**Background**

A rental firm lends mapping aircraft to survey offices, farms and quarries. Its customers often have no runway, and its units are packed, driven, assembled and flown by different people every week. It needs a VTOL fixed-wing drone of the quadplane kind: four lift rotors for take-off and landing, and a wing for the survey flight.

**Goals**

- Carry the firm's 350 g mapping camera, looking down. Its body is 110 x 63 x 34 mm; its lens is 52 mm across and stands out 20 mm.
- Fly planned lines and trigger the camera by itself.
- Cruise for 35 minutes at about 20 m/s, and hover for 3 minutes in all.
- Give at least 1.5 times its weight in lift thrust.
- Let one person assemble it in the field with simple hand tools.
- Let the depot change propellers, motors, motor controllers and any detachable wing piece without cutting the airframe.

**Constraints**

- Take-off mass: 6 kg at most.
- Span: 2 m at most.
- Packed, no piece larger than 1,400 x 700 x 400 mm.
- Flight loads: 3.8 g, with a safety factor of 1.5.
- It must stand on a slope of 10 degrees.
- Dry weather, air up to 40 °C.
- The firm's chargers take lithium packs of up to 22.2 V nominal. A customer must not be able to connect a pack in the wrong place.
- The motors stay still until someone at the aircraft releases them.
- Volume: 300 aircraft a year.
- The maker is a drone builder with machining, composite lay-up, printing, sheet metal, plastics and foam moulding, woodwork, casting, thermoforming and electronics assembly, in house or at regular suppliers.

The designer's answer:

**Weight sets the loads**

The packs and camera alone weigh 1,050 + 600 + 350 = 2,000 g. With a foam airframe, six drives and the cables, I estimate 6.9 kg. That is over the limit, so I size the drives and structure for 6.9 kg, or 67.7 N, and not for the 6 kg I would like.

The wing has about 0.456 m². At 20 m/s it needs a lift coefficient of 67.7 / (0.5 x 1.225 x 20² x 0.456) = 0.61, about half of the 1.2 or so at which such a section stalls. The ultimate lift is 67.7 x 3.8 x 1.5 = 386 N, or 193 N a side.

**Rotors clear of the wing**

Each hover rotor must give 16.9 N. A 15 in propeller takes about 0.37 N m for that, against the motor's 0.51 N m rating. At full speed it gives 29 N and takes 0.64 N m of a 0.7 N m peak. The motors drive directly.

Propellers of 10 in would allow shorter booms, but hover power rises as the diameter falls. The current goes from 46 to 69 A, and 80% of a 4 Ah pack then lasts 2.8 minutes, which is too short.

The 190 mm blades must pass behind a trailing edge that lies 158 mm aft of the rotors' midpoint. I put the rotors 375 mm fore and aft of that point, which leaves about 26 mm. Each pair stands on a 12.7 mm square carbon tube with a 1 mm wall. Full thrust bends it by 29 N x 263 mm = 7.6 N m at the end of its socket, or 45 MPa.

**Two packs, two cruise propellers**

One large pack would be simpler, but a long leg into the wind could then use up the landing reserve. I keep a 6S 4 Ah pack for lift and a 4S 12 Ah pack for cruise.

One nose propeller with the disc area of two 9 in ones would have a radius of 162 mm. The nose is 79 mm above the floor, so the blade would reach 83 mm below it. Two 9 x 6 in propellers on the wing, 140 mm up, clear the floor by 25 mm. At a lift-to-drag ratio of 10 they share 6.8 N of drag, and each can pull 16 N at a standstill; what is left of that at 20 m/s is to be measured.

**A wing that fits the case**

A one-piece wing of 1,806 mm doesn't fit. A joint at the fuselage leaves panels 817 mm long, with 812 mm booms across them, so neither way round passes 700 mm. I put the joint 305 mm from the centreline. The centre section is then 610 mm wide, and an outer panel with its boom and lock tongue measures 633 x 812 mm, or 671 x 812 mm with its lift blades turned across the boom.

A 16 x 14 mm carbon tube crosses the centre section. With no relief for the wing's own weight, it sees 193 N x 374 mm = 72 N m at the plywood doublers. That is 434 MPa, against the 600 MPa I specify. The loose 13.9 x 12 mm joiner sees about 35 N m at the joint, or 300 MPa. A thinner rear joiner holds the panel's angle. One M4 screw clamps each panel's aluminium tongue to a loose nut plate, and tape covers the seam.

The wing connector floats 0.5 mm each way on its posts, so the tubes carry the wing's shear and the contacts don't.

**Foam outside, plywood and carbon inside**

Thin composite shells would be lighter, but each needs lay-up work, and a knock cracks them. Moulded foam dents and can be glued. At 300 sets a year moulds are worthwhile. Foam asks for draft, bays that open towards a core, and trailing edges 3.2 mm thick so that they fill. Glued, die-cut lids close the wing's bays.

Plywood takes the point loads. It is laser-cut flat, 2 to 4 mm thick, and needs no tooling. Motor clamps and controller covers are moulded in PA6-GF30, horns in PA6 and skids in ASA. Metal brackets and plates are laser-cut 5052 aluminium.

**Getting boom loads into foam**

The worst case is one front motor at full thrust and the rear one stopped. The front bolt pair then carries 29 x 469 / 120 = 113 N. Four M4 bolts on 120 x 60 mm run through aluminium sleeves, beside two plywood ribs that tie them to both spars.

Below, a 1.52 mm aluminium saddle plate is bonded to a square aluminium socket round the boom. The two lift controllers press on this plate through thermal pads, so it is also their heat sink. Phase leads run inside the boom.

**Packs that can't be swapped**

The lift pack has an AS120 plug and the cruise pack an XT90. Each feeds its own board, and the boards' outlets to the wings differ too: EC5 for lift, XT60 for cruise. With XT90 lift outlets, the cruise pack would also fit a lift lead that someone has pulled off its board under the top hatch. The EC5's 5 mm pins don't enter the XT90's 4.5 mm contacts. A wing's lift supply carries 23 A in hover and 60 A at the motors' peak, through 60 A contacts. That peak leaves them no margin, so their heat must be measured in air at 40 °C.

Each board has its own 5 V converter and feeds one of the autopilot's two power inputs. The autopilot drives six throttles, four servos and the camera trigger.

**Steering in cruise**

If the full 245 Pa of dynamic pressure at 20 m/s acts on the elevators' 0.024 m², a third of the way along their 42 mm chord, the hinge moment is 0.08 N m. The linkage gives 0.13 N m continuously and 0.4 N m at stall. Ailerons and rudder need less.

**Assembly and service**

The plywood frame is fitted out on the bench and closed between the fuselage halves. Centre spar, inner panels and tail follow. Booms are bonded and wired separately, then pushed up onto the wing's bolts.

In the field, the user puts in three joiners, slides on two panels, drives two screws and tapes the seams. The camera goes in from below on two screws.

At the depot, a boom comes off with four nuts, once the controllers' cover is off and their plugs are out. A cruise motor comes out through the nacelle's mouth on four screws. A lift motor's new leads must be drawn through the boom. A broken boom means a new boom, socket and saddle plate, since they are bonded.

**Check against the brief**

The model that follows still has the dense foam, which must change before it is released.

- Take-off mass, 6 kg: missed, at an estimated 6.9 kg. The dense foam is the cause. A lighter moulding foam might save 1.3 kg and is the first change to try. The walls are thin because the foam is dense, so their strength in the lighter one, and the weight with any thickening, must be checked.
- Camera: met for mass and fit. Its 350 g is in the estimate, its body passes the tray's 117 x 86 mm opening, and its lens a 53 mm hole. The lens sits about 23 mm inside the belly, so its clear view past the opening's edge is to be tested.
- Planned lines and trigger: equipment fitted, to be tested.
- Cruise, 35 minutes at 20 m/s: to be tested. At 65% drive efficiency the cruise pack gives 14 A, and 80% of it lasts 41 minutes. The target holds down to a lift-to-drag ratio of about 8.6.
- Hover, 3 minutes: to be tested; 3.2 Ah at 46 A gives 4.2 minutes.
- Lift thrust, 1.5 times the weight: 4 x 29 / 67.7 = 1.7 by calculation, to be tested.
- Span, 2 m: met, 1,806 mm.
- Packed size: met. The centre section is the largest piece, at 1,230 x 610 x 345 mm with the cruise blades upright.
- 3.8 g with a factor of 1.5: the centre spar passes by calculation; joiners, doublers and glue joints are to be load-tested.
- Slope of 10 degrees: met. The skids' flat reaches 32 mm to each side, so it would tip only with its balance point above 181 mm, higher than the wing.
- Air at 40 °C: to be tested. I estimate that the lift controllers warm by 22 K in one pack's hover.
- Field assembly by one person: to be tested.
- Depot changes: met. Propellers come off with a nut or two screws, motors with four screws, controllers unplug under their covers, and an outer panel has one screw.
- Packs of up to 22.2 V: met, with 22.2 V for lift and 14.8 V for cruise.
- No wrong connection: met. The packs' plugs, an AS120 and an XT90, fit one socket each; the wings' leads under the top hatch end in EC5 and XT60.
- Motors held until released: a safety button blocks all throttle signals, to be tested. There is no main contactor; only pulling the pack plugs cuts the power. Whether that is enough stays open: the firm must be asked, and if not, a contactor added.
- 300 aircraft a year: not shown. Mould cycles and assembly hours must be worked out.

The balance point is only about 8% of the chord ahead of the neutral point by estimate, so it must be checked before the first flight.

design.py (build123d, millimetres) builds the pieces and their assembly, and ends with product, the parts list, where each made piece names the folder of its shop programs. Its other words: bodies: what moves as one, the first standing still; joins: how the copies of a body hold; joints: a tree, each at 0 in the pose drawn; stops: copies that meet at the end of a range; loops: pins that close a linkage; cables: drawn only; order: each copy with the way it comes from, and how far; show: about six seconds of the product at work; yearly: how many are made in a year; spec: the ratings, loads, sizes and flows of such a product; drives: what moves each axis; tools: tool points with their payload; balances: it walks, flies, swims or balances. Part 1 of 5:

FILE: design.py
import functools
import math
from bisect import bisect
from collections import namedtuple
from itertools import accumulate

from build123d import *

# Twin-motor foam quadplane. x points forward from the middle of the four lift rotors, y to the left wing,
# z up from the floor. The booms are level. Foam pieces are drawn about this datum; left comes before right.

SIDES = (1, -1)
DRAFT = 2  # of the foam mouldings
GLUE, PRESS = 0.1, 0.06  # room for a glue line; a plastic press fit's interference
M3_CLEAR, M3_SINK, M4_CLEAR, EDGE_BREAK = 3.4, 6.8, 4.5, 0.3
PLY, PLY_PLAY, LEAD_IN = 3, 0.3, (3, 6)  # a groove's room for thick plywood; its mouth's flare, and over what depth

# ---- Fuselage skin: x, half width, belly, crown, height of the widest line, fullness above and below it
HULL = [
    (-822, 3, 48, 54, 51, 2, 2),
    (-814, 6, 44, 59, 51, 2, 2),
    (-790, 10, 36, 69, 53, 2.2, 2.2),
    (-755, 14, 26, 79, 55, 2.4, 2.6),
    (-710, 18, 16, 84, 56, 2.6, 3),
    (-620, 29, 5, 94, 58, 2.8, 4),
    (-520, 41, 3, 109, 62, 3.2, 5),
    (-415, 50, 3, 124, 68, 3.5, 5),
    (-320, 57, 4, 135, 74, 3.6, 4.6),
    (-235, 63, 6, 143, 80, 3.5, 4),
    (-150, 67, 7, 150, 86, 3.4, 3.5),
    (-60, 71, 8, 160, 92, 3.4, 3.1),
    (20, 72, 9, 166, 95, 3.3, 2.9),
    (90, 72, 10, 164, 95, 3, 2.8),
    (125, 72, 12, 146, 95, 3.6, 2.8),
    (165, 70, 14, 118, 95, 5, 2.8),
    (200, 66, 17, 116, 95, 5.5, 2.8),
    (250, 58, 23, 117, 95, 5.5, 2.8),
    (295, 51, 30, 115, 93, 5, 2.8),
    (337, 41, 40, 107, 88, 4, 2.7),
    (372, 26, 53, 96, 83, 3, 2.4),
    (392, 13, 67, 87, 80, 2.3, 2.1),
    (400, 6, 73, 85, 79, 2, 2),
]
NOSE_X, NOSE_Z = HULL[-1][0], HULL[-1][4]
BUBBLE = [
    (84, 72, 80, 164, 95, 3, 2),
    (125, 71, 80, 164, 95, 2.8, 2),
    (165, 66, 80, 160, 98, 2.6, 2),
    (205, 53, 84, 148, 102, 2.4, 2),
    (230, 37, 90, 135, 105, 2.2, 2),
    (244, 21, 96, 123, 106, 2, 2),
    (250, 6, 102, 111, 106, 2, 2),
]
SILL_Z, CANOPY_FRONT, CANOPY_CORNER, CANOPY_WALL, FLANGE_FROM = 107, 251, 7, 5, 176
CANOPY_SEAM = [(86, 175), (91, 160), (102, 146), (120, 124), (146, SILL_Z), (CANOPY_FRONT, SILL_Z), (CANOPY_FRONT + 2, 175)]
HATCH_FRONT, HATCH_REAR, HATCH_HALF, HATCH_R, HATCH_Z, SEAM = 45, -350, 42, 25, 155, 0.3
HATCH_FLOOR = [(HATCH_FRONT + 5, HATCH_Z), (0, HATCH_Z), (-62, 149), (-150, 139), (-235, 131), (HATCH_REAR - 5, 118)]
PATCH_X, PATCH_Y, PATCH_SIZE, TAPE_T = 19, 28, (48, 25), 0.3
PULL_TAB = (18, 8)  # the hatch tapes' free rear ends: length and rise
COVER_SIZE, COVER_NOTCH, COVER_T, COVER_AT = (77, 42), (14, 5), 2, Pos(-13, -64, 154) * Rot(0, -4, 0)  # black cover on the right shoulder
LATCH_SIZE, LATCH_Z, LATCH_TRAVEL, LATCH_PLAY, BOLT_REACH, BOLT_T = (14, 30, 12), 153, 4, 0.3, 2.8, 4
KEEPER_SIZE, SHEET_T = (20, 26), 1.5
BOLT_Z = HATCH_Z + SHEET_T + LATCH_PLAY - LATCH_Z
SCRIBE_W, SCRIBE_DEEP = 0.8, 0.6  # moulded panel lines
TAIL_RING_X, TAIL_LINE_X, HATCH_LINE_X = (-385, -518, -533, -785), -564, -41
DECK_FRONT, DECK_HALF, DECK_STEP = 81, 52, 0.4  # raised panel round the latch, and a step higher the strip ahead of the latch

# ---- Inside of the fuselage
# A light tail cone and packs far forward put the balance point 8% of the chord ahead of the neutral point (x = -10).
WALLS = [(-900, 5), (-345, 6.5), (-100, 10), (140, 7)]  # from this x forward; thin because the foam is dense
SILL_T, SILL_W, HATCH_CORE = 6, 7, (13, 4)  # HATCH_CORE: rim and depth of the hollow under the hatch
TRAY_Z, PACK_Z, NOSE_FLOOR, SKID_H = 38, 53, 64, 18
TRAY_TOP, OVER_SKID, UNDER_SILL = TRAY_Z + PLY, SKID_H + 5, SILL_Z - 9
LEDGE_X, LEDGE_Y, PACK_STOP = (66, 215), 28, 304  # the cruise pack lies on two ledges and on the step ahead of them
PACK_WAY, PACK_TILT = [(60, 155), (95, 155), (140, 106.5), (PACK_STOP, 106.5)], 2  # headroom to tilt it with its leads, draw it aft, lift it, and take it out over the nose
PACK_PLAY = (5, 4)  # in a pack's length and width, since packs vary and swell
MAIN_BAY = [(-345, 0), (-288, 0), (-288, OVER_SKID), (-222, OVER_SKID), (-222, 0), (39, 0), (39, OVER_SKID), (105, OVER_SKID), (105, 0), (LEDGE_X[1], 0), (LEDGE_X[1], PACK_Z),
            (PACK_STOP, PACK_Z), (PACK_STOP, NOSE_FLOOR), (362, NOSE_FLOOR), (362, SILL_Z), (260, SILL_Z), (260, UNDER_SILL), (132, UNDER_SILL), (88, 147), (-20, 147),
            *[(x, z - SILL_T) for x, z in HATCH_FLOOR[2:-1]], (-345, 113)]
STEP_BAY = [(221, 0), (298, 0), (298, PACK_Z - 6), (221, PACK_Z - 6)]  # cores the step under the cruise pack
TAIL_BAYS = [[(-350, 0), (-450, 0), (-357, 113), (-350, 113)],
             [(-362, 114), (-456, 0), (-631, 0), (-631, 44), (-570, 44), (-570, 85), (-550, 88), (-466, 88), (-462, 102)]]
TAIL_DUCT = [(-335, 62), (-560, 38), (-650, 38)]
MOUTH_Y = 54
CANOPY_MOUTH = [(92, 44), (112, MOUTH_Y), (196, MOUTH_Y), (CANOPY_FRONT + 0.5, 42)]
CANOPY_ROOM = [(104, 44), (114, MOUTH_Y - 1), (178, MOUTH_Y - 1), (198, 46), (232, 38)]
LIP_X, LIP_W, LIP_H, LIP_LEAD = (200, 244), 7, 6, 4  # the canopy's lips, which find the mouth's edges
NOTCH_X, NOTCH_SIZE, NOTCH_Y, CHEEK = 156, (22, 14), 61, (36, 88)  # finger notch under the canopy's left edge; length and foot of the thick wall behind it
PEGS, PEG_D, PEG_H = [(300, 45), (74, 156), (-700, 33), (-784, 53)], 7, 5
TRAY_EDGE = [(208, 47), (180, 52), (120, 56), (0, 58), (-150, 59), (-240, 56), (-342, 51)]
TRAY_WINDOW_W, TRAY_WINDOWS = 66, [(161, 24), (93, 52), (-125, 56), (-204, 56)]  # middle and length
FORMER_X, FORMER_IN, FORMER_TOP, TAB_H = (58, -82), 50, 134, 16
FORMER_EDGE = [(30, 18), (52, 32), (62, 55), (65, 80), (65, 112), (60, FORMER_TOP)]
DOUBLER_Z, DOUBLER_TOP = 96, [(56, 148), (0, 150), (-80, 142)]
SHELF_Z, SHELF_X, SHELF_L, SHELF_TAB = 102, -4, 116, 24
SKID_SIZE, SKID_WALL, SKID_RIB = (54, 76), 2, 14
SKID_X = (FORMER_X[0] + SKID_RIB, -255)  # the front former stands on a rib
MAGNET, CANOPY_MAGNET_X = (10, 5, 3), 186
GRIP_TAPE, GRIP_X = (25, 6, 1.5), (-106, -295)  # hook and loop holds the top hatch, since magnets would upset the compass
BUTTON_X, BUTTON_Y, BUTTON_Z, BUTTON_D = -215, 61, 95, 8
AERIAL_D = 6.35  # SMA, 1/4-36
PITOT_AT, PITOT_D, PITOT_OUT = (270, 78, 97), 4, 50
PITOT_POD = [(0, 3.2), (-5, 5.6), (-14, 6.5), (-30, 6.4), (-42, 5.2), (-51, 2)]
PITOT_WEB, PITOT_WEB_X, PITOT_SEAT = (32, 26, 9.2), -28, 20

# ---- Payload and electrics
BIG_PACK, BIG_PACK_X = (180, 75, 40), 213  # 4S 12,000 mAh
SMALL_PACK, SMALL_PACK_X = (140, 45, 45), 135  # 6S 4,000 mAh
PACK_TOP = PACK_Z + BIG_PACK[2]
PACK_BOOT, PACK_BOOT_AT = (16, 15, 5.6), (78, -29)  # on top of the cruise pack, whose leads leave it aft
PACK_STRAP_X, STRAP_W, STRAP_T = (135, 187), 16, 1.2
CHOCK_X, CHOCK_WALL = (SHELF_X + SHELF_L / 2 + 0.5, PACK_STOP - BIG_PACK[0] - PACK_PLAY[0]), 8  # from the shelf's edge to the cruise pack
CAMERA, CAMERA_X, LENS_D, LENS_L = (110, 63, 34), -18, 52, 20
LENS_X, SHUTTER_AT, JACK = CAMERA_X + 7, (-24, -18), (2.5, 11, 6, 7)  # the shutter's jack: its pin and its grip, across and long
CAMERA_STRAP_X, CRADLE_L, CRADLE_EAR = (CAMERA_X - 45, CAMERA_X + 45), 114, 11
BUFFER_X, BUFFER_Y, BUFFER_D, BUFFER_H, BUFFER_STUD = (CAMERA_X - 26, CAMERA_X + 26), 36, 8, 10, 8
CAMERA_PLATE, CAMERA_WAY, BELLY_R = (116, 94), (117, 86), 6  # the camera comes out through the tray and the belly, on its plate
CAMERA_SCREW_Y, TRAY_LUG, WELL_D = 39.5, (18, 10), 9
PLATE_Z, CRADLE_Z = TRAY_Z - PLY, TRAY_Z + BUFFER_H
AUTOPILOT, AUTOPILOT_X, DAMPER_T = (81, 50, 15), -10, 5
PORT_X, PORT_PITCH, PORT_SIZE, PORT_DEPTH, FRONT_PORT_Y = -26, (8, 13), (4.5, 10), 4, 12  # keyed sockets for power and sensors, on top and in front
RAIL_COLUMNS, RAIL_PITCH, RAIL_H = 14, 2.54, 8.4  # the output rail at the rear: upright columns of minus, plus and signal
BOARD_T, STANDOFF_H, BOARD_HOLE = 1.6, 15, 3.2
BOARD_Z = TRAY_TOP + STANDOFF_H
BOARD_TOP = BOARD_Z + BOARD_T
POWER_BOARD, POWER_HOLES, POWER_X = (76, 64), (68, 56), (-125, -204)  # lift, cruise
Connector = namedtuple("Connector", "wide thick pitch socket plug deep cup")  # the plug has the recessed contacts, and is the live half
XT60, XT90, AS120 = Connector(15.6, 8.2, 7.2, 14, 8, 7.3, 4.3), Connector(20.9, 10.3, 11, 20, 11, 10, 5.8), Connector(23, 11.5, 11, 20, 12, 10, 6)
EC5 = Connector(20, 11, 10.5, 20, 11, 10, 6)  # fits neither pack's plug
OUTLETS, INLETS = (EC5, XT60), (AS120, XT90)  # lift, cruise: from a board to the wings, and from a pack
PLUG_PAD, PACK_PLUG_X, PACK_PLUG_Z = (20, 12, 2), 140, 106  # hook and loop parks each pack's plug at the mouth's side, outside the straps
OUTLET_AT, CUP_L, CUP_PLAY = [(4, 15), (4, -15)], 3.5, 0.2  # left wing, right wing
SERVO_PLUG, SERVO_PLUG_IN = (2.6, 8, 14), 6  # three ways at 2.54
BULLET_PIN, BULLET_SLEEVE, BULLET_LEAF, BULLET_PITCH = (3.5, 7), (4.6, 8), (0.4, 0.5), 5.5
INLET_X, THROTTLE_X = -3.5, 8  # across a controller's end
PACK_PAD_X, PACK_PAD_HOLE = (17, 31), 4.4  # minus, plus
POWER_LEAD_AT, SERVO_FEED_AT, LINK_AT = (-31, -15), (-20, -20), (-12, 28)  # JST PH, VH and XH
TRIGGER_BOARD, TRIGGER_HOLES, TRIGGER_X = (26, 44), 36, -258
TRIGGER_IN_AT, TRIGGER_OUT_AT = (8, 6), (8, -7)
GNSS_X, GNSS_D, GNSS_H = -311, 50, 14
BUZZER_AT, BUZZER_D, BUZZER_H = (TRIGGER_X, -37), 22, 6
RADIO, RADIO_AT, AIRSPEED, AIRSPEED_AT = (44, 10, 26), (150, -48), (18, 14, 10), (161, 49)  # on the ledges, beside the cruise pack
RECEIVER, RECEIVER_X = (30, 20, 5), -13

# ---- Wing: a flat-bottomed section behind a straight leading edge
WING_Z = 127  # underside
LEAD_X = 104
ROOT_Y, JOINT_Y, RIB_T = 86, 305, 2
INNER_END, PANEL_Y = JOINT_Y - RIB_T - GLUE, JOINT_Y + RIB_T + GLUE
ROOT_CHORD, TAPER = 275, 0.104
THICK, NOSE_RISE, FLAT_FROM = 0.11, 0.04, 0.15  # thickness, the nose's height and the start of the flat are parts of the chord
TRAIL_T = 3.2  # trailing edges of wing and tail, blunt enough for the foam to fill
# Place along the chord, and height over the chord plane
CROWN = [(0.008, 0.12), (0.03, 0.29), (0.07, 0.5), (0.13, 0.71), (0.21, 0.88), (0.31, 0.98), (0.42, 1), (0.55, 0.9), (0.7, 0.68), (0.85, 0.37)]
CHIN = [(0.05, 0.28), (0.22, 0.6), (0.56, 0.9), (1, 1)]
# y, set-back of the nose, rake of the rear corner, thickness left
TIP = [(860, 0, 0, 1), (872, 4, 0, 0.95), (882, 12, 1, 0.82), (891, 24, 2, 0.63), (898, 39, 3, 0.4), (903, 56, 4, 0.17)]
FAIRING = [(38, 8, 70), (56, 7, 42), (66, 4, 20), (76, 1, 6), (ROOT_Y, 0, 0)]  # y, growth of the chord forward and aft
TAPE_W, TAPE_FROM = 80, (285, 275)  # the right tape covers its lock screw
LOCK_X, LOCK_Y, LOCK_WELL = 30, 280, 8.4
WING_LINE_X, WING_LINE_Y, RIB_SHORT = (-163, 77), 110, 6  # panel line on the inner wing; the root ribs end short of the trailing edge
AILERON_ROOT, AILERON_TIP, AILERON_Z = (-108, 447), (-67, 857), 133  # the hinge line
SWEEP = math.degrees(math.atan2(AILERON_TIP[0] - AILERON_ROOT[0], AILERON_TIP[1] - AILERON_ROOT[1]))

# ---- Inside of the wing
Spar = namedtuple("Spar", "x d length joiner_length play")  # a joiner is ground under the bore by its play
MAIN, REAR = Spar(8, 16, 480, 300, 0.1), Spar(-62, 10, 165, 945, 0.2)
TUBE_WALL, SPAR_GAP, JOINER_Y = 1, 1, 320
JOINER_FLOAT, STOP_T = 0.8, 8  # at each end, and the ends are foam that gives some 3 more: a main joiner lies loose between two stops, the rear one between its channels' ends
SKIN_T, LID_T = 4, 3
LID_Z = WING_Z + LID_T
LID_FRONT, LID_REAR, INNER_LID_REAR = 66, -74, -124
OUTER_LID = [(LID_FRONT, PANEL_Y), (LID_FRONT, 858), (-46, 858), (LID_REAR, 560), (LID_REAR, 385), (INNER_LID_REAR, 385), (INNER_LID_REAR, PANEL_Y)]
DUCT_X, DUCT_END = (-53.5, -4.5), 531
WING_BAYS = [[(-6, 580), (-6, 690), (-55, 690), (-66, 580)], [(-6, 698), (-6, 785), (-46, 785), (-54, 698)], [(61, 795), (61, 851), (-40, 851), (-45, 795)],
             [(61, 475), (61, 640), (21, 640), (21, 475)], [(61, 648), (61, 785), (21, 785), (21, 648)], [(61, 313), (61, 467), (44, 467), (44, 313)],
             [(-72, 313), (-72, 380), (-119, 380), (-119, 313)]]
LEAD_CORE = [(JOINT_Y, [(70, 131.5), (92, 135), (92, 142.5), (70, 148.5)]), (780, [(70, 131.5), (90, 133.5), (90, 140), (70, 145)])]  # the outer panel's nose is cored from the root
INNER_BAYS = [((21, 61), (96, 205)), ((21, 55), (221, 249)), ((-119, -72), (96, 190)), ((-119, -72), (198, 293))]
SLIP = 0.3  # a side, where a part slides through plywood or foam
# Each half of the wing connector floats on two posts in a plate behind its root rib, so that the spars carry the wing and the connector doesn't
PLUG_X, PLUG_Z, PLUG, PLUG_L, WINDOW = -29, 138, (32, 10), 14, (38, 13)
PLUG_EARS, PLUG_POSTS, PLUG_POST_D, PLUG_FLOAT, PLUG_END_PLAY = (48, 8, 1.5), 40, 4, 0.5, 0.2
PLUG_NOSE, PLUG_ENGAGED, PLUG_LEAD = (28, 6), 6.8, (1, 0.8)  # PLUG_LEAD: the chamfers of nose and mouth
PLUG_PLATE_X, PLUG_PLATE_TOP = (-56.5, 3), 147
# The lock screw clamps the outer panel's slotted tongue to a nut plate that lies loose in the inner panel, behind its root rib
TONGUE_W, TONGUE_ROOT_W, TONGUE_Y, TONGUE_T, TONGUE_SLOT, TONGUE_BEVEL = 16, 20, (270, 350), 3.04, (7, 5), (4, 1)
NUT_PLATE_W, NUT_PLATE_FROM, NUT_PLATE_T, LOCK_PLAY = 20, 273, 1.9, 0.5
CLINCH_D, CLINCH_H, CLINCH_HOLE, CLINCH_SHANK = 7.9, 2, 5.4, 0.9  # M4 self-clinching nut
TONGUE_Z = LID_Z + LOCK_PLAY + NUT_PLATE_T

# ---- Nacelles, with rows as for the hull, and the cruise drives
CRUISE_Y, CRUISE_Z = 235, 140
NACELLE = [
    (-45, 22, 108, 145, CRUISE_Z, 2, 2.8),
    (4, 27, 99, 157, CRUISE_Z, 1.8, 2.8),
    (55, 38, 98, 172, CRUISE_Z, 1.9, 2.4),
    (100, 46, 100, 181, CRUISE_Z, 2.1, 2.1),
    (130, 43, 103, 182, CRUISE_Z, 2.1, 2),
    (148, 38, 106, 178, CRUISE_Z, 2.1, 2),
    (155, 33, 109, 173, CRUISE_Z, 2, 2),
    (158, 28, 112, 168, CRUISE_Z, 2, 2),
]
MOUTH_D, NACELLE_BORE, NACELLE_BORE_FROM = 49, 54, 60
FIREWALL_X, FIREWALL_D, FIREWALL_T, VENT_R, VENT_D = 129, 62, 4, 13.5, 10
CROSS_R, CROSS_W, CROSS_T = 21, 9, 3.04
TEE_FLANGE, TEE_T, TEE_BARREL, TEE_H, TEE_PRONG, TEE_HOLE = 10, 0.8, 4, 4.6, (2, 2.8), 4.2  # M3 tee nut
TROUGH_Z, TROUGH_W, CRUISE_ESC, CRUISE_ESC_X = 108, 28, (24, 10, 40), 25
COVER_MAGNET_X, COVER_MAGNET_Y = 32, 22
Motor = namedtuple("Motor", "bell high cone stator stack holes seat")
CRUISE_MOTOR, LIFT_MOTOR = Motor(35, 36, 3, 28, 14, (19, 25), 14), Motor(45, 34, 6, 40, 16, (25, 25), 19)
FOOT, SHAFT_D, BEARING_D, BEARING_W, STACK_Z, COIL = 5.5, 4, 11, 4, 9, 2  # 694 bearings
ADAPTER_L, STUD_D, STUD_L, CRUISE_HUB = 11, 6, 19, (15, 10)
SPINNER_D, SPINNER_L, SPINNER_TIP = 13, 21, 2.4
SPINNER_BORE, SPINNER_TAP, TOMMY_D, TOMMY_Z = 12, 10, 3, 15
# Blades: radius, leading and trailing edge off the blade's axis, pitch angle, thickness
CRUISE_BLADE = [(4, 4, -4, 40, 6), (15, 5, -5, 42, 5), (28, 8, -9, 38, 3.4), (45, 9, -11, 28, 2.6), (65, 8, -9, 20, 2), (88, 5, -6, 15, 1.4), (106, 2, -4, 13, 1), (115, 0, -3, 12, 0.6)]
LIFT_BLADE = [(6, 7, -7, 2, 4.6), (19, 9, -8, 8, 4.4), (34, 11, -15, 15, 4), (54, 13, -21, 17, 3.4), (82, 14, -22, 15, 2.8),
              (120, 13, -18, 11, 2.2), (160, 11, -11, 8, 1.6), (182, 9, -6, 7, 1.2), (190, 6, -1, 7, 0.8)]

# ---- Booms and lift drives
BOOM_Y, TOE_IN, LIFT_X = 429, 1.1, 375
BOOM_W, BOOM_WALL, BOOM_R, BOOM_L = 12.7, 1, 1.2, 806  # 1/2 in square
SOCKET_W, SOCKET_WALL, SOCKET_R, SOCKET_X = 15.875, 1.4, 2, (-112, 113)  # 5/8 in square
BOLT_X, BOLT_Y = (26, -94), 30
PAD_SIZE, PAD_Z, PAD_T, SLEEVE_D = (18, 20), (154, 141), 2, 7
SADDLE_SIZE, SADDLE_BELLY, SADDLE_T, SADDLE_X = (144, 78), (76, 102), 1.52, sum(BOLT_X) / 2
SADDLE_SLOT, SADDLE_SLOT_AT = (22, 31), (-15, 20)  # a controller's plugs pass it, and its leads stay clear of the edges
DOWEL, DOWEL_HEAD, DOWEL_HOLE, DOWEL_X = (3, 6), (5, 1), 3.1, (-60, 5)  # hangs by its head through saddle plate, socket and boom
BOOM_RIB_Y, RIB_LAND, RIB_WINDOW, RIB_WINDOW_AT = (393, 466), 14, (42, 11), (-30, 137)
RIB_CROWN = [(19, 151.5), (-6, 150.5), (-50, 146), (-66, 143.5)]
BUSH_BORE, BUSH_L, BUSH_FLANGE = 7.3, 4, (9.6, 0.6)
SADDLE_Z = WING_Z - SADDLE_T
BOOM_Z = SADDLE_Z - SOCKET_W / 2
HAT_W, HAT_T, HAT_R, HAT_HALF, HAT_IN, HAT_DEEP, HAT_CORNER = 15, 1.9, 2, 38, 8.1, SOCKET_W + GLUE, 2
LIFT_ESC, LIFT_ESC_X, LIFT_ESC_Y = (24, 10, 34), -50, 25
HEAT_PAD, HEAT_PAD_SQUEEZE = (30, 20, 1.5), 0.3  # between a controller and the saddle plate, which is its heat sink
LIFT_ESC_DROP = HEAT_PAD[2] - HEAT_PAD_SQUEEZE + LIFT_ESC[1] / 2  # from the saddle plate to a controller's middle
HOOD_W, HOOD_DEEP, HOOD_FRONT, HOOD_NOSE, HOOD_WALL, HOOD_PLAY = 80, 18, 0, 14, 1.4, 0.4  # the cover under both controllers
HOOD_RIB, HOOD_RIB_PITCH, HOOD_VENT, HOOD_VENT_X, HOOD_NOTCH = (0.9, 14), 20, (18, 4), (-68, -54, -46, -32), 3  # HOOD_RIB: thickness and height
STUD_X, STUD_PITCH, COVER_STUD, HOOD_EAR = -47, (34, 90), (3, 10), (10, 2)  # four M3 self-clinching studs in the saddle plate hold the cover
LEAD_HOLE, LEAD_X_OUT, LEAD_R = 8.5, -81.5, 14  # the phase leads' way in at the saddle and out under the motor
MOUNT_SIZE, MOUNT_HOLES, MOUNT_T = (50, 43), (40, 33), 3.04
MOUNT_Z = BOOM_Z + BOOM_W / 2
CLAMP_H, CLAMP_WALL, CLAMP_GAP, CLAMP_FLOOR = 9, 2.5, 0.25, 4.5
LIFT_HUB, PROP_HOLES, CAP_D, CAP_T = (20, 7), 12, 20, 3  # the usual multirotor hub: two M3, 12 apart, round a 4 pilot
BLADE_ANGLES = (-34, 28, 38, -30)  # front left, rear left, front right, rear right

# ---- Tail: place along the span, leading edge, trailing edge, thickness, and how far the strake runs forward
TAIL_Z = 58
TAILPLANE = [(36, -577, -763, 15), (268, -626, -763, 11)]
TAILPLANE_TIP = [(280, -630, -762, 10.6), (290, -636, -759, 9.4), (298, -644, -754, 7.4), (303, -653, -747, 5), (305, -663, -739, 3)]
FIN = [(60, -554, -768, 17, 194), (131, -554, -768, 17, 194), (155, -554, -768, 17), (318, -659, -776, 11)]
FIN_TIP = [(327, -665, -775, 10.5), (335, -672, -773, 9.2), (340, -679, -769, 7.4), (343, -686, -764, 5.2), (345, -695, -756, 3)]
FIN_FOOT = [(-350, 122), (-450, 108), (-560, 92), (-720, 73), (-780, 68)]
# Place along the chord, part of the thickness, part of the strake
SYMMETRIC = [(0.008, 0.25, 0.96), (0.03, 0.47, 0.8), (0.08, 0.72, 0.5), (0.16, 0.91, 0.2), (0.3, 1, 0), (0.45, 0.96, 0), (0.62, 0.83, 0), (0.8, 0.57, 0)]
ELEVATOR_X, ELEVATOR_ROOT, RUDDER_X, RUDDER_Z = -721, 20, -716, 97
STIFFENER, STIFFENER_X = (1.2, 480, 6), -668
TAIL_SKIN, CORE_SETBACK, CORE_END = 3.5, (10, 22), 310  # tailplane and fin are cored from the root, to weigh little in the dense foam
TAILPLANE_CORES, FIN_CORES = [(-703, -672), (-664, -580)], [(-698, -648), (-644, -560)]  # from x to x
WIRE_D, WIRE_R, WIRE_HALF, WIRE_LEG = 2, 4, 42, 26  # elevator joiner

# ---- Hinges and linkages. A linkage's frame has y on the hinge line, x forward, and its horn toward -z
HINGE_GAP, END_GAP, BEVEL, LAND = 0.6, 2, 25, 0.75
HINGE_D, HINGE_L, HINGE_HOLE, HINGE_DEPTH = 3, 15, 3.1, 16
AILERON_HORN_Y, ELEVATOR_HORN_Y, RUDDER_HORN_Z = 571, -29, 126
HORN_BACK, BACKPLATE = 13, 10
HORN_R, HORN_GRIP, HORN_T = 20, 6, 1.6
HORN_BASE, HORN_BOSS, HORN_PILOT = (16, 12), (4.6, 7), 1.7
SERVO, SERVO_EARS = (28.5, 13, 26), (40, 2.2)  # a 17 g servo's case and ears
SERVO_AXIS, SERVO_UP, SERVO_COLLAR, SERVO_WINDOW = 6.5, 7, 11, (42, 48)
ARM_PLANE, ARM_R = 13.7, 15
PIN_D, PIN_L, PIN_HOLE, PIN_HEAD, PIN_GROOVE = 2, 6.6, 2.1, (3.5, 0.8), (1.5, 0.45)
ROD_D, ROD_THREAD, ROD_FROM, CLEVIS_L, CLEVIS_W = 2, 12, 11, 18, 5.2
ROD_TUBE_D, ROD_TUBE_L = 4, 184  # keeps the long rudder rod from buckling
Linkage = namedtuple("Linkage", "name frame servo_x servo_z hand turn throw")


# ---------------------------------------------------------------- Places
def mirrored(place):
    """The place on the other side of the aircraft, for a piece that is alike to both its sides."""
    (x, y, z), (a, b, c) = place.position, place.orientation
    return Location((x, -y, z), (-a, b, -c))


def both(*places):
    return [*places, *map(mirrored, places)]


def both_flat(place, thick):
    """A flat piece, and the same one turned over for the other side."""
    return [place, mirrored(place) * Pos(0, 0, thick) * Rot(180, 0, 0)]


def facing(origin, wide, axis):
    """The place of a plug or controller that is wide one way and points another."""
    return Location(Plane(origin, x_dir=wide, z_dir=axis))


def aileron_hinge(y):
    return Pos(AILERON_ROOT[0] + (y - AILERON_ROOT[1]) * math.tan(math.radians(SWEEP)), y, AILERON_Z) * Rot(0, 0, -SWEEP)


def elevator_hinge(y):
    return Pos(ELEVATOR_X, y, TAIL_Z)


def rudder_hinge(z):
    return Pos(RUDDER_X, 0, z) * Rot(90, 0, 0)


def on_hatch_sill(x):
    (x0, z0), (x1, z1) = next(ends for ends in zip(HATCH_FLOOR[1:], HATCH_FLOOR) if ends[0][0] < x)
    return Pos(x, HATCH_HALF - SILL_W + GRIP_TAPE[1] / 2, z0 + (x - x0) * (z1 - z0) / (x1 - x0)) * Rot(0, -math.degrees(math.atan2(z1 - z0, x1 - x0)), 0)


def servo_place(link):
    return link.frame * Pos(link.servo_x, -link.hand * ARM_PLANE, link.servo_z) * Rot(-90 * link.hand, 0, 0)


def rod_length(link):
    return math.hypot(link.servo_x, link.servo_z - ARM_R + HORN_R)


def rod_place(link):
    return link.frame * Pos(0, 0, -HORN_R) * Rot(0, -math.degrees(math.atan2(link.servo_z - ARM_R + HORN_R, link.servo_x)), 0)


def motor_holes(motor):
    return [(d / 2 * math.cos(math.radians(a)), d / 2 * math.sin(math.radians(a))) for d, a in zip(motor.holes * 2, (45, 135, 225, 315))]


def corners(size):
    return [(a * size[0] / 2, b * size[1] / 2) for a in SIDES for b in SIDES]


OVER = Rot(180, 0, 0)
LINKAGES = [
    Linkage("left aileron", aileron_hinge(AILERON_HORN_Y), 75, LID_Z + SERVO[1] / 2 - AILERON_Z, 1, 0, 20),
    Linkage("right aileron", mirrored(aileron_hinge(AILERON_HORN_Y)), 75, LID_Z + SERVO[1] / 2 - AILERON_Z, -1, 0, 20),
    Linkage("elevator", elevator_hinge(ELEVATOR_HORN_Y), 56, -20, -1, 180, 20),
    Linkage("rudder", rudder_hinge(RUDDER_HORN_Z), 232, -18, 1, 0, 25),
]
AILERON_LINK, _, ELEVATOR_LINK, RUDDER_LINK = LINKAGES
SERVO_PLACES = [servo_place(link) * Rot(0, 0, link.turn) for link in LINKAGES]
AILERON_HINGES, ELEVATOR_HINGES, RUDDER_HINGES = [aileron_hinge(y) for y in (495, 665, 835)], [elevator_hinge(y) for y in (95, 245)], [rudder_hinge(z) for z in (150, 230, 305)]
HINGES = both(*AILERON_HINGES) + both(*ELEVATOR_HINGES) + RUDDER_HINGES
BOOM = Pos(0, BOOM_Y, 0) * Rot(0, 0, -TOE_IN)
BOLTS = [[BOOM * Pos(x, s * BOLT_Y, 0) for s in SIDES] for x in BOLT_X]  # front pair, rear pair
SADDLES = both(BOOM * Pos(0, 0, SADDLE_Z))
COVER_STUDS = [(STUD_X + x, y) for x, y in corners(STUD_PITCH)]
MOUNTS = both(*[BOOM * Rot(0, 0, angle) * Pos(LIFT_X, 0, MOUNT_Z) for angle in (0, 180)])
LIFT_MOTORS = [place * Pos(0, 0, MOUNT_T) for place in MOUNTS]
LIFT_ROTORS = [Pos(place.position) * Rot(0, 0, angle) for place, angle in zip(LIFT_MOTORS, BLADE_ANGLES)]
FIREWALLS = [Pos(FIREWALL_X, s * CRUISE_Y, CRUISE_Z) * Rot(0, 90, 0) for s in SIDES]
CRUISE_MOTORS = [place * Pos(0, 0, FIREWALL_T + CROSS_T) for place in FIREWALLS]
CRUISE_SEAT = CRUISE_MOTOR.high + ADAPTER_L
CROSS_HOLES = corners((CROSS_R * math.sqrt(2),) * 2)
CANOPY_MAGNET = Pos(CANOPY_MAGNET_X, MOUTH_Y + MAGNET[1] / 2, SILL_Z)
COVER_MAGNETS = [Pos(COVER_MAGNET_X, CRUISE_Y + s * COVER_MAGNET_Y, WING_Z) for s in SIDES]
HATCH_GRIPS = [on_hatch_sill(x) for x in GRIP_X]
LATCH_AT = Pos(HATCH_FRONT + SEAM + LATCH_SIZE[0] / 2, 0, LATCH_Z)
BUFFERS = [(x, s * BUFFER_Y) for x in BUFFER_X for s in SIDES]
CAMERA_SCREWS = [(CAMERA_X, s * CAMERA_SCREW_Y) for s in SIDES]
STANDOFFS = [(x + a, b) for x in POWER_X for a, b in corners(POWER_HOLES)] + [(TRIGGER_X, s * TRIGGER_HOLES / 2) for s in SIDES]
LIFT_OUTLETS, CRUISE_OUTLETS = ([Pos(x + a, b, BOARD_TOP + xt.plug + xt.socket) * OVER for a, b in OUTLET_AT] for x, xt in zip(POWER_X, OUTLETS))
PACK_PLUGS = [facing((PACK_PLUG_X, s * (MOUTH_Y - PLUG_PAD[2] - xt.thick / 2), PACK_PLUG_Z), (0, 0, 1), (1, 0, 0)) for xt, s in zip(INLETS, SIDES)]  # lift, cruise
LIFT_ESCS = both(*[BOOM * facing((LIFT_ESC_X, s * LIFT_ESC_Y, SADDLE_Z - LIFT_ESC_DROP), (0, s, 0), (1, 0, 0)) for s in SIDES])
CRUISE_ESCS = both(facing((CRUISE_ESC_X, CRUISE_Y, WING_Z - CRUISE_ESC[1] / 2), (0, -1, 0), (-1, 0, 0)))
CONTROLLERS = [(place, LIFT_ESC[2] / 2) for place in LIFT_ESCS] + [(place, CRUISE_ESC[2] / 2) for place in CRUISE_ESCS]
SUPPLY_PLUGS, THROTTLE_PLUGS = ([place * Pos(x, 0, end) for place, end in CONTROLLERS] for x in (INLET_X, THROTTLE_X))
BULLETS = [place * Pos(k * BULLET_PITCH, 0, -end) * OVER for place, end in CONTROLLERS for k in (-1, 0, 1)]
SERVO_SOCKET = Pos(SERVO_AXIS - SERVO[0] / 2, 0, SERVO_UP - SERVO[2]) * OVER
SHUTTER = Pos(CAMERA_X + SHUTTER_AT[0], SHUTTER_AT[1], CRADLE_Z + PLY + CAMERA[2])
ON_FLOOR = (Align.CENTER, Align.CENTER, Align.MIN)
HANGING = (Align.CENTER, Align.CENTER, Align.MAX)


# ---------------------------------------------------------------- Lofted skins
def quarter(wide, high, fullness, count=7):
    """Evenly spaced points on a rounded corner, from (wide, 0) to (0, high). Fullness 2 is an ellipse, 6 nearly square."""
    turns = [k * math.pi / 400 for k in range(1, 200)]
    fine = [Vector(wide, 0), *(Vector(wide * math.cos(t) ** (2 / fullness), high * math.sin(t) ** (2 / fullness)) for t in turns), Vector(0, high)]
    run = [0, *accumulate((b - a).length for a, b in zip(fine, fine[1:]))]
    spots = [(bisect(run, s := run[-1] * k / count) - 1, s) for k in range(1, count)]
    return [fine[0], *(fine[i] + (fine[i + 1] - fine[i]) * ((s - run[i]) / (run[i + 1] - run[i])) for i, s in spots), fine[-1]]


def curve(points, start, end):
    """A spline through points at even steps, leaving and arriving in the given directions."""
    points = [Vector(p) for p in points]
    ways = [Vector(start).normalized() * (points[1] - points[0]).length, Vector(end).normalized() * (points[-1] - points[-2]).length]
    return Edge.make_spline(points, ways, parameters=list(range(len(points))), scale=False)


def section(row, part):
    """The outline across x of a row: "whole", or the half that is "left", "upper" or "lower"."""
    x, wide, low, high, mid, above, below = row
    upper = [Vector(x, p.X, mid + p.Y) for p in quarter(wide, high - mid, above)]
    lower = [Vector(x, p.X, mid - p.Y) for p in quarter(wide, mid - low, below)]
    lean = math.tan(math.radians(DRAFT))
    if part in ("upper", "lower"):
        side, way = (upper, 1) if part == "upper" else (lower, -1)
        edges = [curve(side + [Vector(x, -p.Y, p.Z) for p in side[-2::-1]], (0, -lean, way), (0, -lean, -way))]
    else:
        edges = [curve([Vector(x, s * p.Y, p.Z) for p in upper[::-1] + lower[1:]], (0, s, -lean), (0, -s, -lean)) for s in ((1, -1) if part == "whole" else (1,))]
    return Wire(edges if part == "whole" else [*edges, Edge.make_line(edges[0] @ 1, edges[0] @ 0)])


def even(rows, count):
    """Rows at even steps, on curves that pass through the given ones and never overshoot them."""
    steps = [math.hypot(b[0] - a[0], 2 * max(abs(v - u) for u, v in zip(a[1:4], b[1:4]))) for a, b in zip(rows, rows[1:])]
    rates = [[(v - u) / h for u, v in zip(a, b)] for a, b, h in zip(rows, rows[1:], steps)]
    slopes = [rates[0], *([2 * p * q / (p + q) if p * q > 0 else 0 for p, q in zip(a, b)] for a, b in zip(rates, rates[1:])), rates[-1]]
    out = []
    for i in range(count):
        s, k = i * sum(steps) / (count - 1), 0
        while k < len(steps) - 1 and s > steps[k]:
            s, k = s - steps[k], k + 1
        t, h = s / steps[k], steps[k]
        out.append([(1 + 2 * t) * (1 - t) ** 2 * a + t * (1 - t) ** 2 * h * p + t * t * (3 - 2 * t) * b + t * t * (t - 1) * h * q for a, b, p, q in zip(rows[k], rows[k + 1], slopes[k], slopes[k + 1])])
    return out


def body(rows, part, count):
    return Solid.make_loft([section(row, part) for row in even(rows, count)])


@functools.cache
def hull(part):
    return body(HULL, part, 56)


def chord(y):
    return ROOT_CHORD - TAPER * max(y - PANEL_Y, 0)


def chord_z(x, y):
    """Height of the wing's chord plane, where its moulds part."""
    return WING_Z + TRAIL_T / 2 + NOSE_RISE * (x - LEAD_X + chord(y))


def wing_section(y, ahead=0, aft=0, rake=0, full=1, skin=0):
    """The wing's section at y. ahead and aft lengthen the chord, rake draws its rear inboard, full thins it, skin thickens it."""
    lead, trail = LEAD_X + ahead + skin, LEAD_X - chord(y) - aft - skin
    hump = THICK * chord(y) - TRAIL_T - 0.63 * NOSE_RISE * chord(y)

    def point(u, over):
        return Vector(lead + (trail - lead) * u, y - rake * u, chord_z(min(lead + (trail - lead) * u, LEAD_X), y) + over)

    def under(u, part):
        x = min(lead + (trail - lead) * u, LEAD_X)
        return point(u, (WING_Z - chord_z(x, y)) * part * full - skin * part)

    nose, top, bottom = point(0, 0), point(1, TRAIL_T / 2 + skin), point(1, -TRAIL_T / 2 - skin)
    crown = [nose, *(point(u, (hump * full + TRAIL_T / 2 * min(4 * u, 1)) * h + TRAIL_T / 2 * u * (1 - h) + skin * min(3 * h, 1)) for u, h in CROWN), top]
    chin = [nose, *(under(FLAT_FROM * u, h) for u, h in CHIN)]
    return Wire([curve(crown, (0, 0, 1), top - crown[-2]), Edge.make_line(top, bottom), Edge.make_line(bottom, chin[-1]), curve(chin, (0, 0, -1), bottom - chin[-1])])


@functools.cache
def outer_wing():
    """The left outer panel with its aileron."""
    main = Solid.make_loft([wing_section(PANEL_Y), wing_section(TIP[0][0])], ruled=True)
    return main.fuse(Solid.make_loft([wing_section(y, -back, 0, rake, full) for y, back, rake, full in TIP])).solid()


def straight_wing(y0, y1, ahead=0):
    return Solid.extrude(Face(wing_section(y0, ahead)), (0, y1 - y0, 0))


def tail_section(span, lead, trail, thick, strake=0, play=0):
    """A symmetric section in the plane y = span."""
    lead, trail, edge = lead + play, trail - play, min(TRAIL_T, 0.7 * thick) / 2 + play
    sides = [[Vector(lead + strake, span, 0), *(Vector(lead + (trail - lead) * u + strake * k, span, s * max((thick / 2 + play) * h, edge * u)) for u, h, k in SYMMETRIC), Vector(trail, span, s * edge)] for s in SIDES]
    return Wire([*(curve(p, (0, 0, p[1].Z), p[-1] - p[-2]) for p in sides), Edge.make_line(sides[0][-1], sides[1][-1])])


@functools.cache
def whole_tailplane():
    """The tailplane with its elevators."""
    left, tip = TAILPLANE, [TAILPLANE[-1], *TAILPLANE_TIP]
    right, other_tip = ([(-row[0], *row[1:]) for row in rows[::-1]] for rows in (left, tip))
    main = Solid.make_loft([tail_section(*row) for row in right + left], ruled=True)
    return main.fuse(*(Solid.make_loft([tail_section(*row) for row in rows]) for rows in (tip, other_tip))).solid().translate((0, 0, TAIL_Z))


@functools.cache
def whole_fin():
    """The fin with its strake and rudder."""
    main = Solid.make_loft([tail_section(*row) for row in FIN], ruled=True)
    return main.fuse(Solid.make_loft([tail_section(*row) for row in [FIN[-1], *FIN_TIP]])).solid().rotate(Axis.X, 90)


def inset(rows, wall):
    """The rows of the room inside a skin."""
    return [(x, wide - wall(x), low + wall(x), high - wall(x), *rest) for x, wide, low, high, *rest in rows]


# ---------------------------------------------------------------- Outlines
def rounded(points, radius):
    face = Face(Wire.make_polygon(points))
    return face.fillet_2d(radius, face.vertices()) if radius else face


def side_view(points, y=0, radius=0):
    """A face of (x, z) points in the plane at y."""
    return rounded([(x, y, z) for x, z in points], radius)


def plan_view(points, z=0, radius=0):
    return rounded([(x, y, z) for x, y in points], radius)


def across(points, y0, y1, radius=0):
    """A prism of (x, z) points that runs from y0 to y1."""
    return Solid.extrude(side_view(points, y0, radius), (0, y1 - y0, 0))


def upright(points, z0, z1, radius=0):
    return Solid.extrude(plan_view(points, z0, radius), (0, 0, z1 - z0))


def block(x, y, z):
    """A box between pairs of coordinates."""
    return Solid.make_box(*(abs(b - a) for a, b in (x, y, z)), Plane((min(x), min(y), min(z))))


def rectangle(x, y):
    return [(x[0], y[0]), (x[1], y[0]), (x[1], y[1]), (x[0], y[1])]


def about(middle, size):
    return middle - size / 2, middle + size / 2


def both_edges(points):
    """The outline of a piece that is alike to both sides, from its left edge."""
    return points + [(x, -y) for x, y in points[::-1]]


def above(line, top=200):
    return [*line, (line[-1][0], top), (line[0][0], top)]


def spar_z(spar):
    return LID_Z + spar.d / 2


def bore(spar):
    return spar.d - 2 * TUBE_WALL


def centre_way(spar):
    """Across the hole in the centre section: the centre spar is glued in, and the rear joiner slides."""
    return spar.d + GLUE if spar is MAIN else bore(spar)


# ---------------------------------------------------------------- Cuts that several foam pieces share
def hinge_holes(places, way):
    """Drilled holes for the hinge points: forward into the fixed piece (1) or aft into the control surface (-1)."""
    return [place * Solid.make_cylinder(HINGE_HOLE / 2, HINGE_DEPTH, Plane((0, 0, 0), z_dir=(way, 0, 0))) for place in places]


def behind_hinge(frame):
    """The room of a control surface: all behind its nose, which is bevelled both ways for the throw."""
    back = HINGE_GAP + (20 - LAND) * math.tan(math.radians(BEVEL))
    return frame * across([(-HINGE_GAP, LAND), (-back, 20), (-90, 20), (-90, -20), (-back, -20), (-HINGE_GAP, -LAND)], -400, 400)


def horn_seats(frame):
    """Flat seats for the horn and its backplate, and the screw's hole between them."""
    with BuildPart() as seats:
        with Locations((-HORN_BACK + 1, 0, -HORN_GRIP / 2)):
            Box(HORN_BASE[0] + 3, HORN_BASE[1] + 0.6, 6, align=HANGING)
        with Locations((-HORN_BACK, 0, HORN_GRIP / 2)):
            Box(BACKPLATE + 0.6, BACKPLATE + 0.6, 6, align=ON_FLOOR)
        with Locations((-HORN_BACK, 0, 0)):
            Cylinder(1.3, HORN_GRIP + 2)
    return frame * seats.part


def servo_case_room():
    """The pocket for a servo's case, in the servo's coordinates."""
    return block(about(SERVO_AXIS - SERVO[0] / 2, SERVO[0] + 2 * GLUE), about(0, SERVO[1] + 2 * GLUE), (SERVO_UP - SERVO[2] - GLUE, 30))


def servo_ear_room():
    return block(about(SERVO_AXIS - SERVO[0] / 2, SERVO_EARS[0] + 1), about(0, SERVO[1] + 2 * GLUE), (0, 30))


def seat(size, place, way, open_by=1):
    """The pocket for a magnet or a piece of grip tape, over (1) or under (-1) its place."""
    return place * block(about(0, size[0] + 2 * GLUE), (-size[1] / 2 - open_by, size[1] / 2 + GLUE), (-way, way * size[2]))


def flared_groove(edge, faces, spot):
    """A groove for plywood between two faces, with a flared mouth. edge: its floor, as places along it and their y; spot: the point at such a place, y and level."""
    (low, high), (flare, deep) = faces, LEAD_IN
    mouth = [(GLUE, 0), (-PLY, 0), (-PLY - deep, flare)]
    return Solid.make_loft([Wire.make_polygon([spot(at, -1, low - flare), *(spot(at, y + back, low - out) for back, out in mouth[::-1]),
                                               *(spot(at, y + back, high + out) for back, out in mouth), spot(at, -1, high + flare)]) for at, y in edge], ruled=True)


def spar_channel(spar, d, y0, y1):
    """A round-topped channel that is open to the wing's underside."""
    with BuildPart() as channel:
        with BuildSketch(Plane.XZ.offset(-y1)):
            with Locations((spar.x, spar_z(spar))):
                Circle(d / 2)
                Rectangle(d, spar_z(spar) - WING_Z + 1, align=(Align.CENTER, Align.MAX))
        extrude(amount=y1 - y0)
    return channel.part


def hatch_plan(grow):
    with BuildSketch() as plan:
        with Locations(((HATCH_FRONT + HATCH_REAR) / 2, 0)):
            Rectangle(HATCH_FRONT - HATCH_REAR + 2 * grow, 2 * (HATCH_HALF + grow))
        fillet(plan.vertices().group_by(Axis.X)[0], HATCH_R + grow)
    return plan.sketch


def belly_plan(grow):
    return rectangle(about(CAMERA_X, CAMERA_PLATE[0] + 2 * grow), about(0, CAMERA_PLATE[1] + 2 * grow))


def hatch_room(grow):
    with BuildPart() as room:
        extrude(hatch_plan(grow), 180)
        add(across(above(HATCH_FLOOR), -60, 60), mode=Mode.INTERSECT)
    return room.part


def scribed(skin, line, inward):
    """The groove of a panel line: what of the line lies outside the skin once that is moved inward."""
    return line - skin.translate(Vector(inward) * SCRIBE_DEEP)


def tail_lines():
    """Rings round the tail cone, and a line from the tailplane's nose to the nearest of them."""
    lines = [scribed(hull("left"), block((TAIL_LINE_X, TAIL_RING_X[2]), (20, 60), about(TAIL_Z, SCRIBE_W)), (0, -1, 0))]
    for x in TAIL_RING_X:
        _, *row = min(inset(even(HULL, 900), lambda _: SCRIBE_DEEP), key=lambda row: abs(row[0] - x))
        lines.append(block(about(x, SCRIBE_W), (-70, 70), (-5, 140)) - Solid.extrude(Face(section((x - 1, *row), "whole")), (2, 0, 0)))
    return lines


def nose_line():
    """Round the nose deck, level with the canopy's sill."""
    return scribed(hull("left"), block((CANOPY_FRONT - CANOPY_CORNER / 2, NOSE_X), (-0.5, 80), about(SILL_Z, SCRIBE_W)), (-1, -1, 0))


def canopy_room(seam):
    """All above the canopy's seam, whose front corner is round."""
    side = side_view(seam, -90)
    return Solid.extrude(side.fillet_2d(CANOPY_CORNER, side.vertices().sort_by_distance((CANOPY_FRONT, -90, SILL_Z))[:1]), (0, 180, 0))


def deck_panels(skin):
    plans = [rectangle((HATCH_FRONT, DECK_FRONT), about(0, wide)) for wide in (2 * DECK_HALF, LATCH_SIZE[1] + 2)]
    return [upright(plan, HATCH_Z - 5, 175, 3) & skin.translate((0, 0, k * DECK_STEP)) for k, plan in enumerate(plans, 1)]

@functools.cache
def left_skin():
    """The left half's outside, with what passes through both sides alike."""
    with BuildPart() as skin:
        add(hull("left"))
        add(Solid.make_loft([wing_section(*row) for row in FAIRING]))
        add(deck_panels(skin.part))
        add(tail_lines(), mode=Mode.SUBTRACT)
        add(canopy_room(CANOPY_SEAM), mode=Mode.SUBTRACT)
        add(nose_line(), mode=Mode.SUBTRACT)
        with BuildSketch(Plane.XZ.offset(-40)):
            for spar in (MAIN, REAR):
                with Locations((spar.x, spar_z(spar))):
                    Circle(centre_way(spar) / 2)
            with Locations((PLUG_X, PLUG_Z)):
                RectangleRounded(*WINDOW, 3)
        extrude(amount=-50, mode=Mode.SUBTRACT)
        slot = Solid.extrude(Face(tail_section(-1, *TAILPLANE[0][1:], play=GLUE)), (0, 50, 0)).translate((0, 0, TAIL_Z))
        add(slot & block((ELEVATOR_X - WIRE_D, 0), (-2, 60), (0, 100)), mode=Mode.SUBTRACT)
    return skin.part


@functools.cache
def left_rooms():
    """All that is sunk from the left half's joint face: bays, grooves for the plywood, and the seats of hatch, fin and skids."""
    inside = body(inset([row for row in HULL if -720 < row[0] < 380], lambda x: [wall for start, wall in WALLS if start < x][-1]), "left", 40).translate((0, -0.5, 0))
    fin_root = Solid.extrude(Face(tail_section(*FIN[0], play=GLUE)), (0, 90, 0)).rotate(Axis.X, 90)
    tray_edge = [(x + math.copysign(GLUE, x), y) for x, y in TRAY_EDGE]
    ledge = [(LEDGE_Y, PACK_Z), (LEDGE_Y, TRAY_TOP + LEAD_IN[0]), (LEDGE_Y + LEAD_IN[1], TRAY_TOP + GLUE), (80, TRAY_TOP + GLUE), (80, PACK_Z)]
    with BuildPart() as rooms:
        for bay in (STEP_BAY, MAIN_BAY, *TAIL_BAYS):
            add(across(bay, -1, 80, 3))
        add(inside, mode=Mode.INTERSECT)
        add(flared_groove(tray_edge, (TRAY_Z, TRAY_TOP + PLY_PLAY), lambda x, y, z: (x, y, z)))
        add(Solid.extrude(rounded([(LEDGE_X[0], y, z) for y, z in ledge], 0), (LEDGE_X[1] + 5 - LEDGE_X[0], 0, 0)), mode=Mode.SUBTRACT)
        add(block(about(NOTCH_X, CHEEK[0]), (MOUTH_Y - 1, 80), (CHEEK[1], SILL_Z)), mode=Mode.SUBTRACT)
        add(across([(x, z + 5) for x, z in TAIL_DUCT] + [(x, z - 5) for x, z in TAIL_DUCT[::-1]], -1, 5))
        # hatch and canopy
        add(hatch_room(SEAM))
        add(upright(rectangle((HATCH_REAR + 12, HATCH_FRONT - SILL_W), about(0, 2 * (HATCH_HALF - SILL_W))), 105, 170, 14))
        add(upright(both_edges(CANOPY_MOUTH), 85, 180, 3))
        add([seat(MAGNET, CANOPY_MAGNET, -1), *(seat(GRIP_TAPE, place, -1) for place in HATCH_GRIPS)])
        add(LATCH_AT * block(about(-0.5, LATCH_SIZE[0] + 1 + 2 * GLUE), about(0, LATCH_SIZE[1] + 2 * GLUE), (0, 20)))
        # plywood frame and packs
        for x in FORMER_X:
            add(flared_groove([(z + math.copysign(GLUE, z - 80), y) for y, z in FORMER_EDGE], about(x, PLY + PLY_PLAY), lambda z, y, x: (x, y, z)))
        add(across([(FORMER_X[1], DOUBLER_Z - 1), (FORMER_X[0], DOUBLER_Z - 1), (FORMER_X[0], DOUBLER_TOP[0][1] + 0.3), (DOUBLER_TOP[1][0], DOUBLER_TOP[1][1] + 0.3), (FORMER_X[1], DOUBLER_TOP[2][1] + 0.3)], -1, FORMER_IN + PLY + GLUE))
        add(across([(PACK_WAY[0][0], PACK_Z), *PACK_WAY, (PACK_STOP, PACK_Z)], -1, (BIG_PACK[1] + PACK_PLAY[1]) / 2))
        add([block(about(x, STRAP_W + 4), (-1, BIG_PACK[1] / 2 + 4), (TRAY_Z - 4, 90)) for x in PACK_STRAP_X])
        # belly hatch, aerial socket, fin and skids
        add(upright(belly_plan(SEAM), 0, TRAY_TOP, BELLY_R + SEAM))
        with Locations(Pos(NOSE_X + 2, 0, NOSE_Z) * Rot(0, 90, 0)):
            Cylinder(AERIAL_D / 2 + GLUE / 2, 50, align=HANGING)
        add(fin_root & across(above(FIN_FOOT), -20, 20))
        with BuildSketch():
            with Locations([(x, 0) for x in SKID_X]):
                RectangleRounded(SKID_SIZE[0] + 0.4, SKID_SIZE[1] + 0.4, 18.2)
        extrude(amount=SKID_H)
        add(block((-900, 500), (-0.4, 100), (-10, 200)), mode=Mode.INTERSECT)
    return rooms.part


def pegs(grow):
    return [Solid.make_cone(PEG_D / 2 + grow, PEG_D / 2 + grow - 0.6, PEG_H + 1 + 4 * grow, Plane((x, 1, z), z_dir=(0, -1, 0))) for x, z in PEGS]


def rudder_servo_well():
    with BuildPart() as well:
        add([servo_case_room(), servo_ear_room()])
        with Locations(SERVO_SOCKET):
            Cylinder(SERVO_PLUG[1] / 2 + 1, 2 * SERVO_PLUG[2])  # for the plug
    return SERVO_PLACES[3] * well.part


@functools.cache
def fuselage_left_outside():
    with BuildPart() as half:
        add(left_skin())
        with Locations(Pos(BUTTON_X, BUTTON_Y, BUTTON_Z) * Rot(-90, 0, 0)):
            Cylinder(BUTTON_D / 2 + GLUE / 2, 30, mode=Mode.SUBTRACT)
            Cylinder(BUTTON_D / 2 + 2.5, 10, align=ON_FLOOR, mode=Mode.SUBTRACT)
        with Locations(Pos(PITOT_AT) * Pos(PITOT_WEB_X, -PITOT_WEB[1] / 2 - 6, 0)):
            Box(PITOT_WEB[0] + 2 * GLUE, PITOT_WEB[1] + 12, PITOT_WEB[2] + 2 * GLUE, mode=Mode.SUBTRACT)
        add(across(rectangle(about(NOTCH_X, NOTCH_SIZE[0]), about(SILL_Z, 2 * NOTCH_SIZE[1])), NOTCH_Y, 80, 8), mode=Mode.SUBTRACT)
    return half.part


@functools.cache
def fuselage_right_outside():
    with BuildPart() as half:
        add(left_skin().mirror(Plane.XZ))
        with Locations(COVER_AT):
            Box(COVER_SIZE[0] + 0.6, COVER_SIZE[1] + 8, 12, align=ON_FLOOR, mode=Mode.SUBTRACT)
        add(block(about(PLUG_X + 3, WINDOW[0] - 6), (-57, -90), (PLUG_Z, 165)), mode=Mode.SUBTRACT)  # for the receiver
        add([SERVO_PLACES[2] * servo_case_room(), SERVO_PLACES[2] * servo_ear_room()], mode=Mode.SUBTRACT)
    return half.part


def fuselage_left_rooms():
    """With the foot of the elevator's servo, and a way from its plug to the tail bay."""
    x, y, z = (SERVO_PLACES[2] * SERVO_SOCKET).position
    return [left_rooms(), SERVO_PLACES[2] * servo_case_room(), block((x - 4, x + 30), (-0.4, y + SERVO_PLUG[2]), about(z, SERVO_PLUG[1] + 1))]


def fuselage_right_rooms():
    return [left_rooms().mirror(Plane.XZ), *pegs(GLUE)]


def make_fuselage_left():
    with BuildPart() as half:
        add(fuselage_left_outside())
        add(fuselage_left_rooms(), mode=Mode.SUBTRACT)
        add(rudder_servo_well(), mode=Mode.SUBTRACT)
        add(pegs(0))
    return half.part


def make_fuselage_right():
    with BuildPart() as half:
        add(fuselage_right_outside())
        add(fuselage_right_rooms(), mode=Mode.SUBTRACT)
    return half.part


def canopy_seam():
    return [(x + SEAM if x < FLANGE_FROM else x - SEAM, z) for x, z in CANOPY_SEAM]


@functools.cache
def canopy_outside():
    with BuildPart() as canopy:
        add(hull("whole") & block((FLANGE_FROM, CANOPY_FRONT + 5), (-80, 80), (SILL_Z - 2, 130)))
        add(body(BUBBLE, "whole", 14))
        add(canopy_room(canopy_seam()), mode=Mode.INTERSECT)
    return canopy.part


def canopy_rooms():
    with BuildPart() as room:
        add(body(inset(BUBBLE[:-2], lambda x: CANOPY_WALL), "whole", 10))
        add(upright(both_edges(CANOPY_ROOM), SILL_Z - 1, 170, 6), mode=Mode.INTERSECT)
    magnet = seat(MAGNET, CANOPY_MAGNET, 1, open_by=GLUE)
    return [room.part, magnet, magnet.mirror(Plane.XZ)]


def canopy_lips():
    """They drop inside the mouth's converging edges, on a slope that draws the canopy to the middle."""
    (x0, y0), (x1, y1) = CANOPY_MOUTH[2:]
    profile = [(0, 1), (0, -1), (-LIP_LEAD, -LIP_H), (1 - LIP_W, -LIP_H), (0.8 - LIP_W, 1)]
    lip = Solid.make_loft([Wire.make_polygon([(x, y0 + (x - x0) * (y1 - y0) / (x1 - x0) - SEAM + y, SILL_Z + z) for y, z in profile]) for x in LIP_X], ruled=True)
    return [lip, lip.mirror(Plane.XZ)]


def make_canopy():
    with BuildPart() as canopy:
        add(canopy_outside())
        add(canopy_lips())
        add(canopy_rooms(), mode=Mode.SUBTRACT)
    return canopy.part


@functools.cache
def top_hatch_outside():
    with BuildPart() as hatch:
        add(hull("whole"))
        add(hatch_room(0), mode=Mode.INTERSECT)
        add(scribed(hull("whole"), block(about(HATCH_LINE_X, SCRIBE_W), about(0, 2 * HATCH_HALF + 2), (HATCH_Z - 5, 175)), (0, 0, -1)), mode=Mode.SUBTRACT)
    return hatch.part


def top_hatch_rooms():
    """A hollow, and pockets for the loop tape, the keeper plate and the latch's bolt."""
    rim, deep = HATCH_CORE
    hollow = upright(rectangle((HATCH_REAR + 2 * rim, HATCH_FRONT - KEEPER_SIZE[0] - rim), about(0, 2 * (HATCH_HALF - rim))), 100, 180, rim)
    hollow -= across(above([(x, z + deep) for x, z in HATCH_FLOOR]), -60, 60)
    grips = [seat(GRIP_TAPE, place * Rot(0, 0, 180), 1, open_by=4) for place in HATCH_GRIPS]
    return [hollow, *grips, *(grip.mirror(Plane.XZ) for grip in grips),
            block((HATCH_FRONT - KEEPER_SIZE[0] - GLUE, HATCH_FRONT + 1), about(0, KEEPER_SIZE[1] + 2 * GLUE), (HATCH_Z - 1, HATCH_Z + SHEET_T)),
            block((HATCH_FRONT - BOLT_REACH - 2, HATCH_FRONT + 1), about(0, 16), (HATCH_Z - 1, HATCH_Z + SHEET_T + BOLT_T + 1))]


def make_top_hatch():
    with BuildPart() as hatch:
        add(top_hatch_outside())
        add(top_hatch_rooms(), mode=Mode.SUBTRACT)
    return hatch.part


def make_belly_hatch():
    """Fairs the camera's plate into the belly."""
    with BuildPart() as hatch:
        add(hull("whole"))
        add(upright(belly_plan(0), 0, PLATE_Z, BELLY_R), mode=Mode.INTERSECT)
        with Locations((LENS_X, 0, 0)):
            Cone(LENS_D / 2 + 6, LENS_D / 2 + 3, PLATE_Z, align=ON_FLOOR, mode=Mode.SUBTRACT)
        with Locations(BUFFERS + CAMERA_SCREWS):
            Cone(WELL_D / 2 + 0.5, WELL_D / 2, PLATE_Z, align=ON_FLOOR, mode=Mode.SUBTRACT)  # for the driver
    return hatch.part
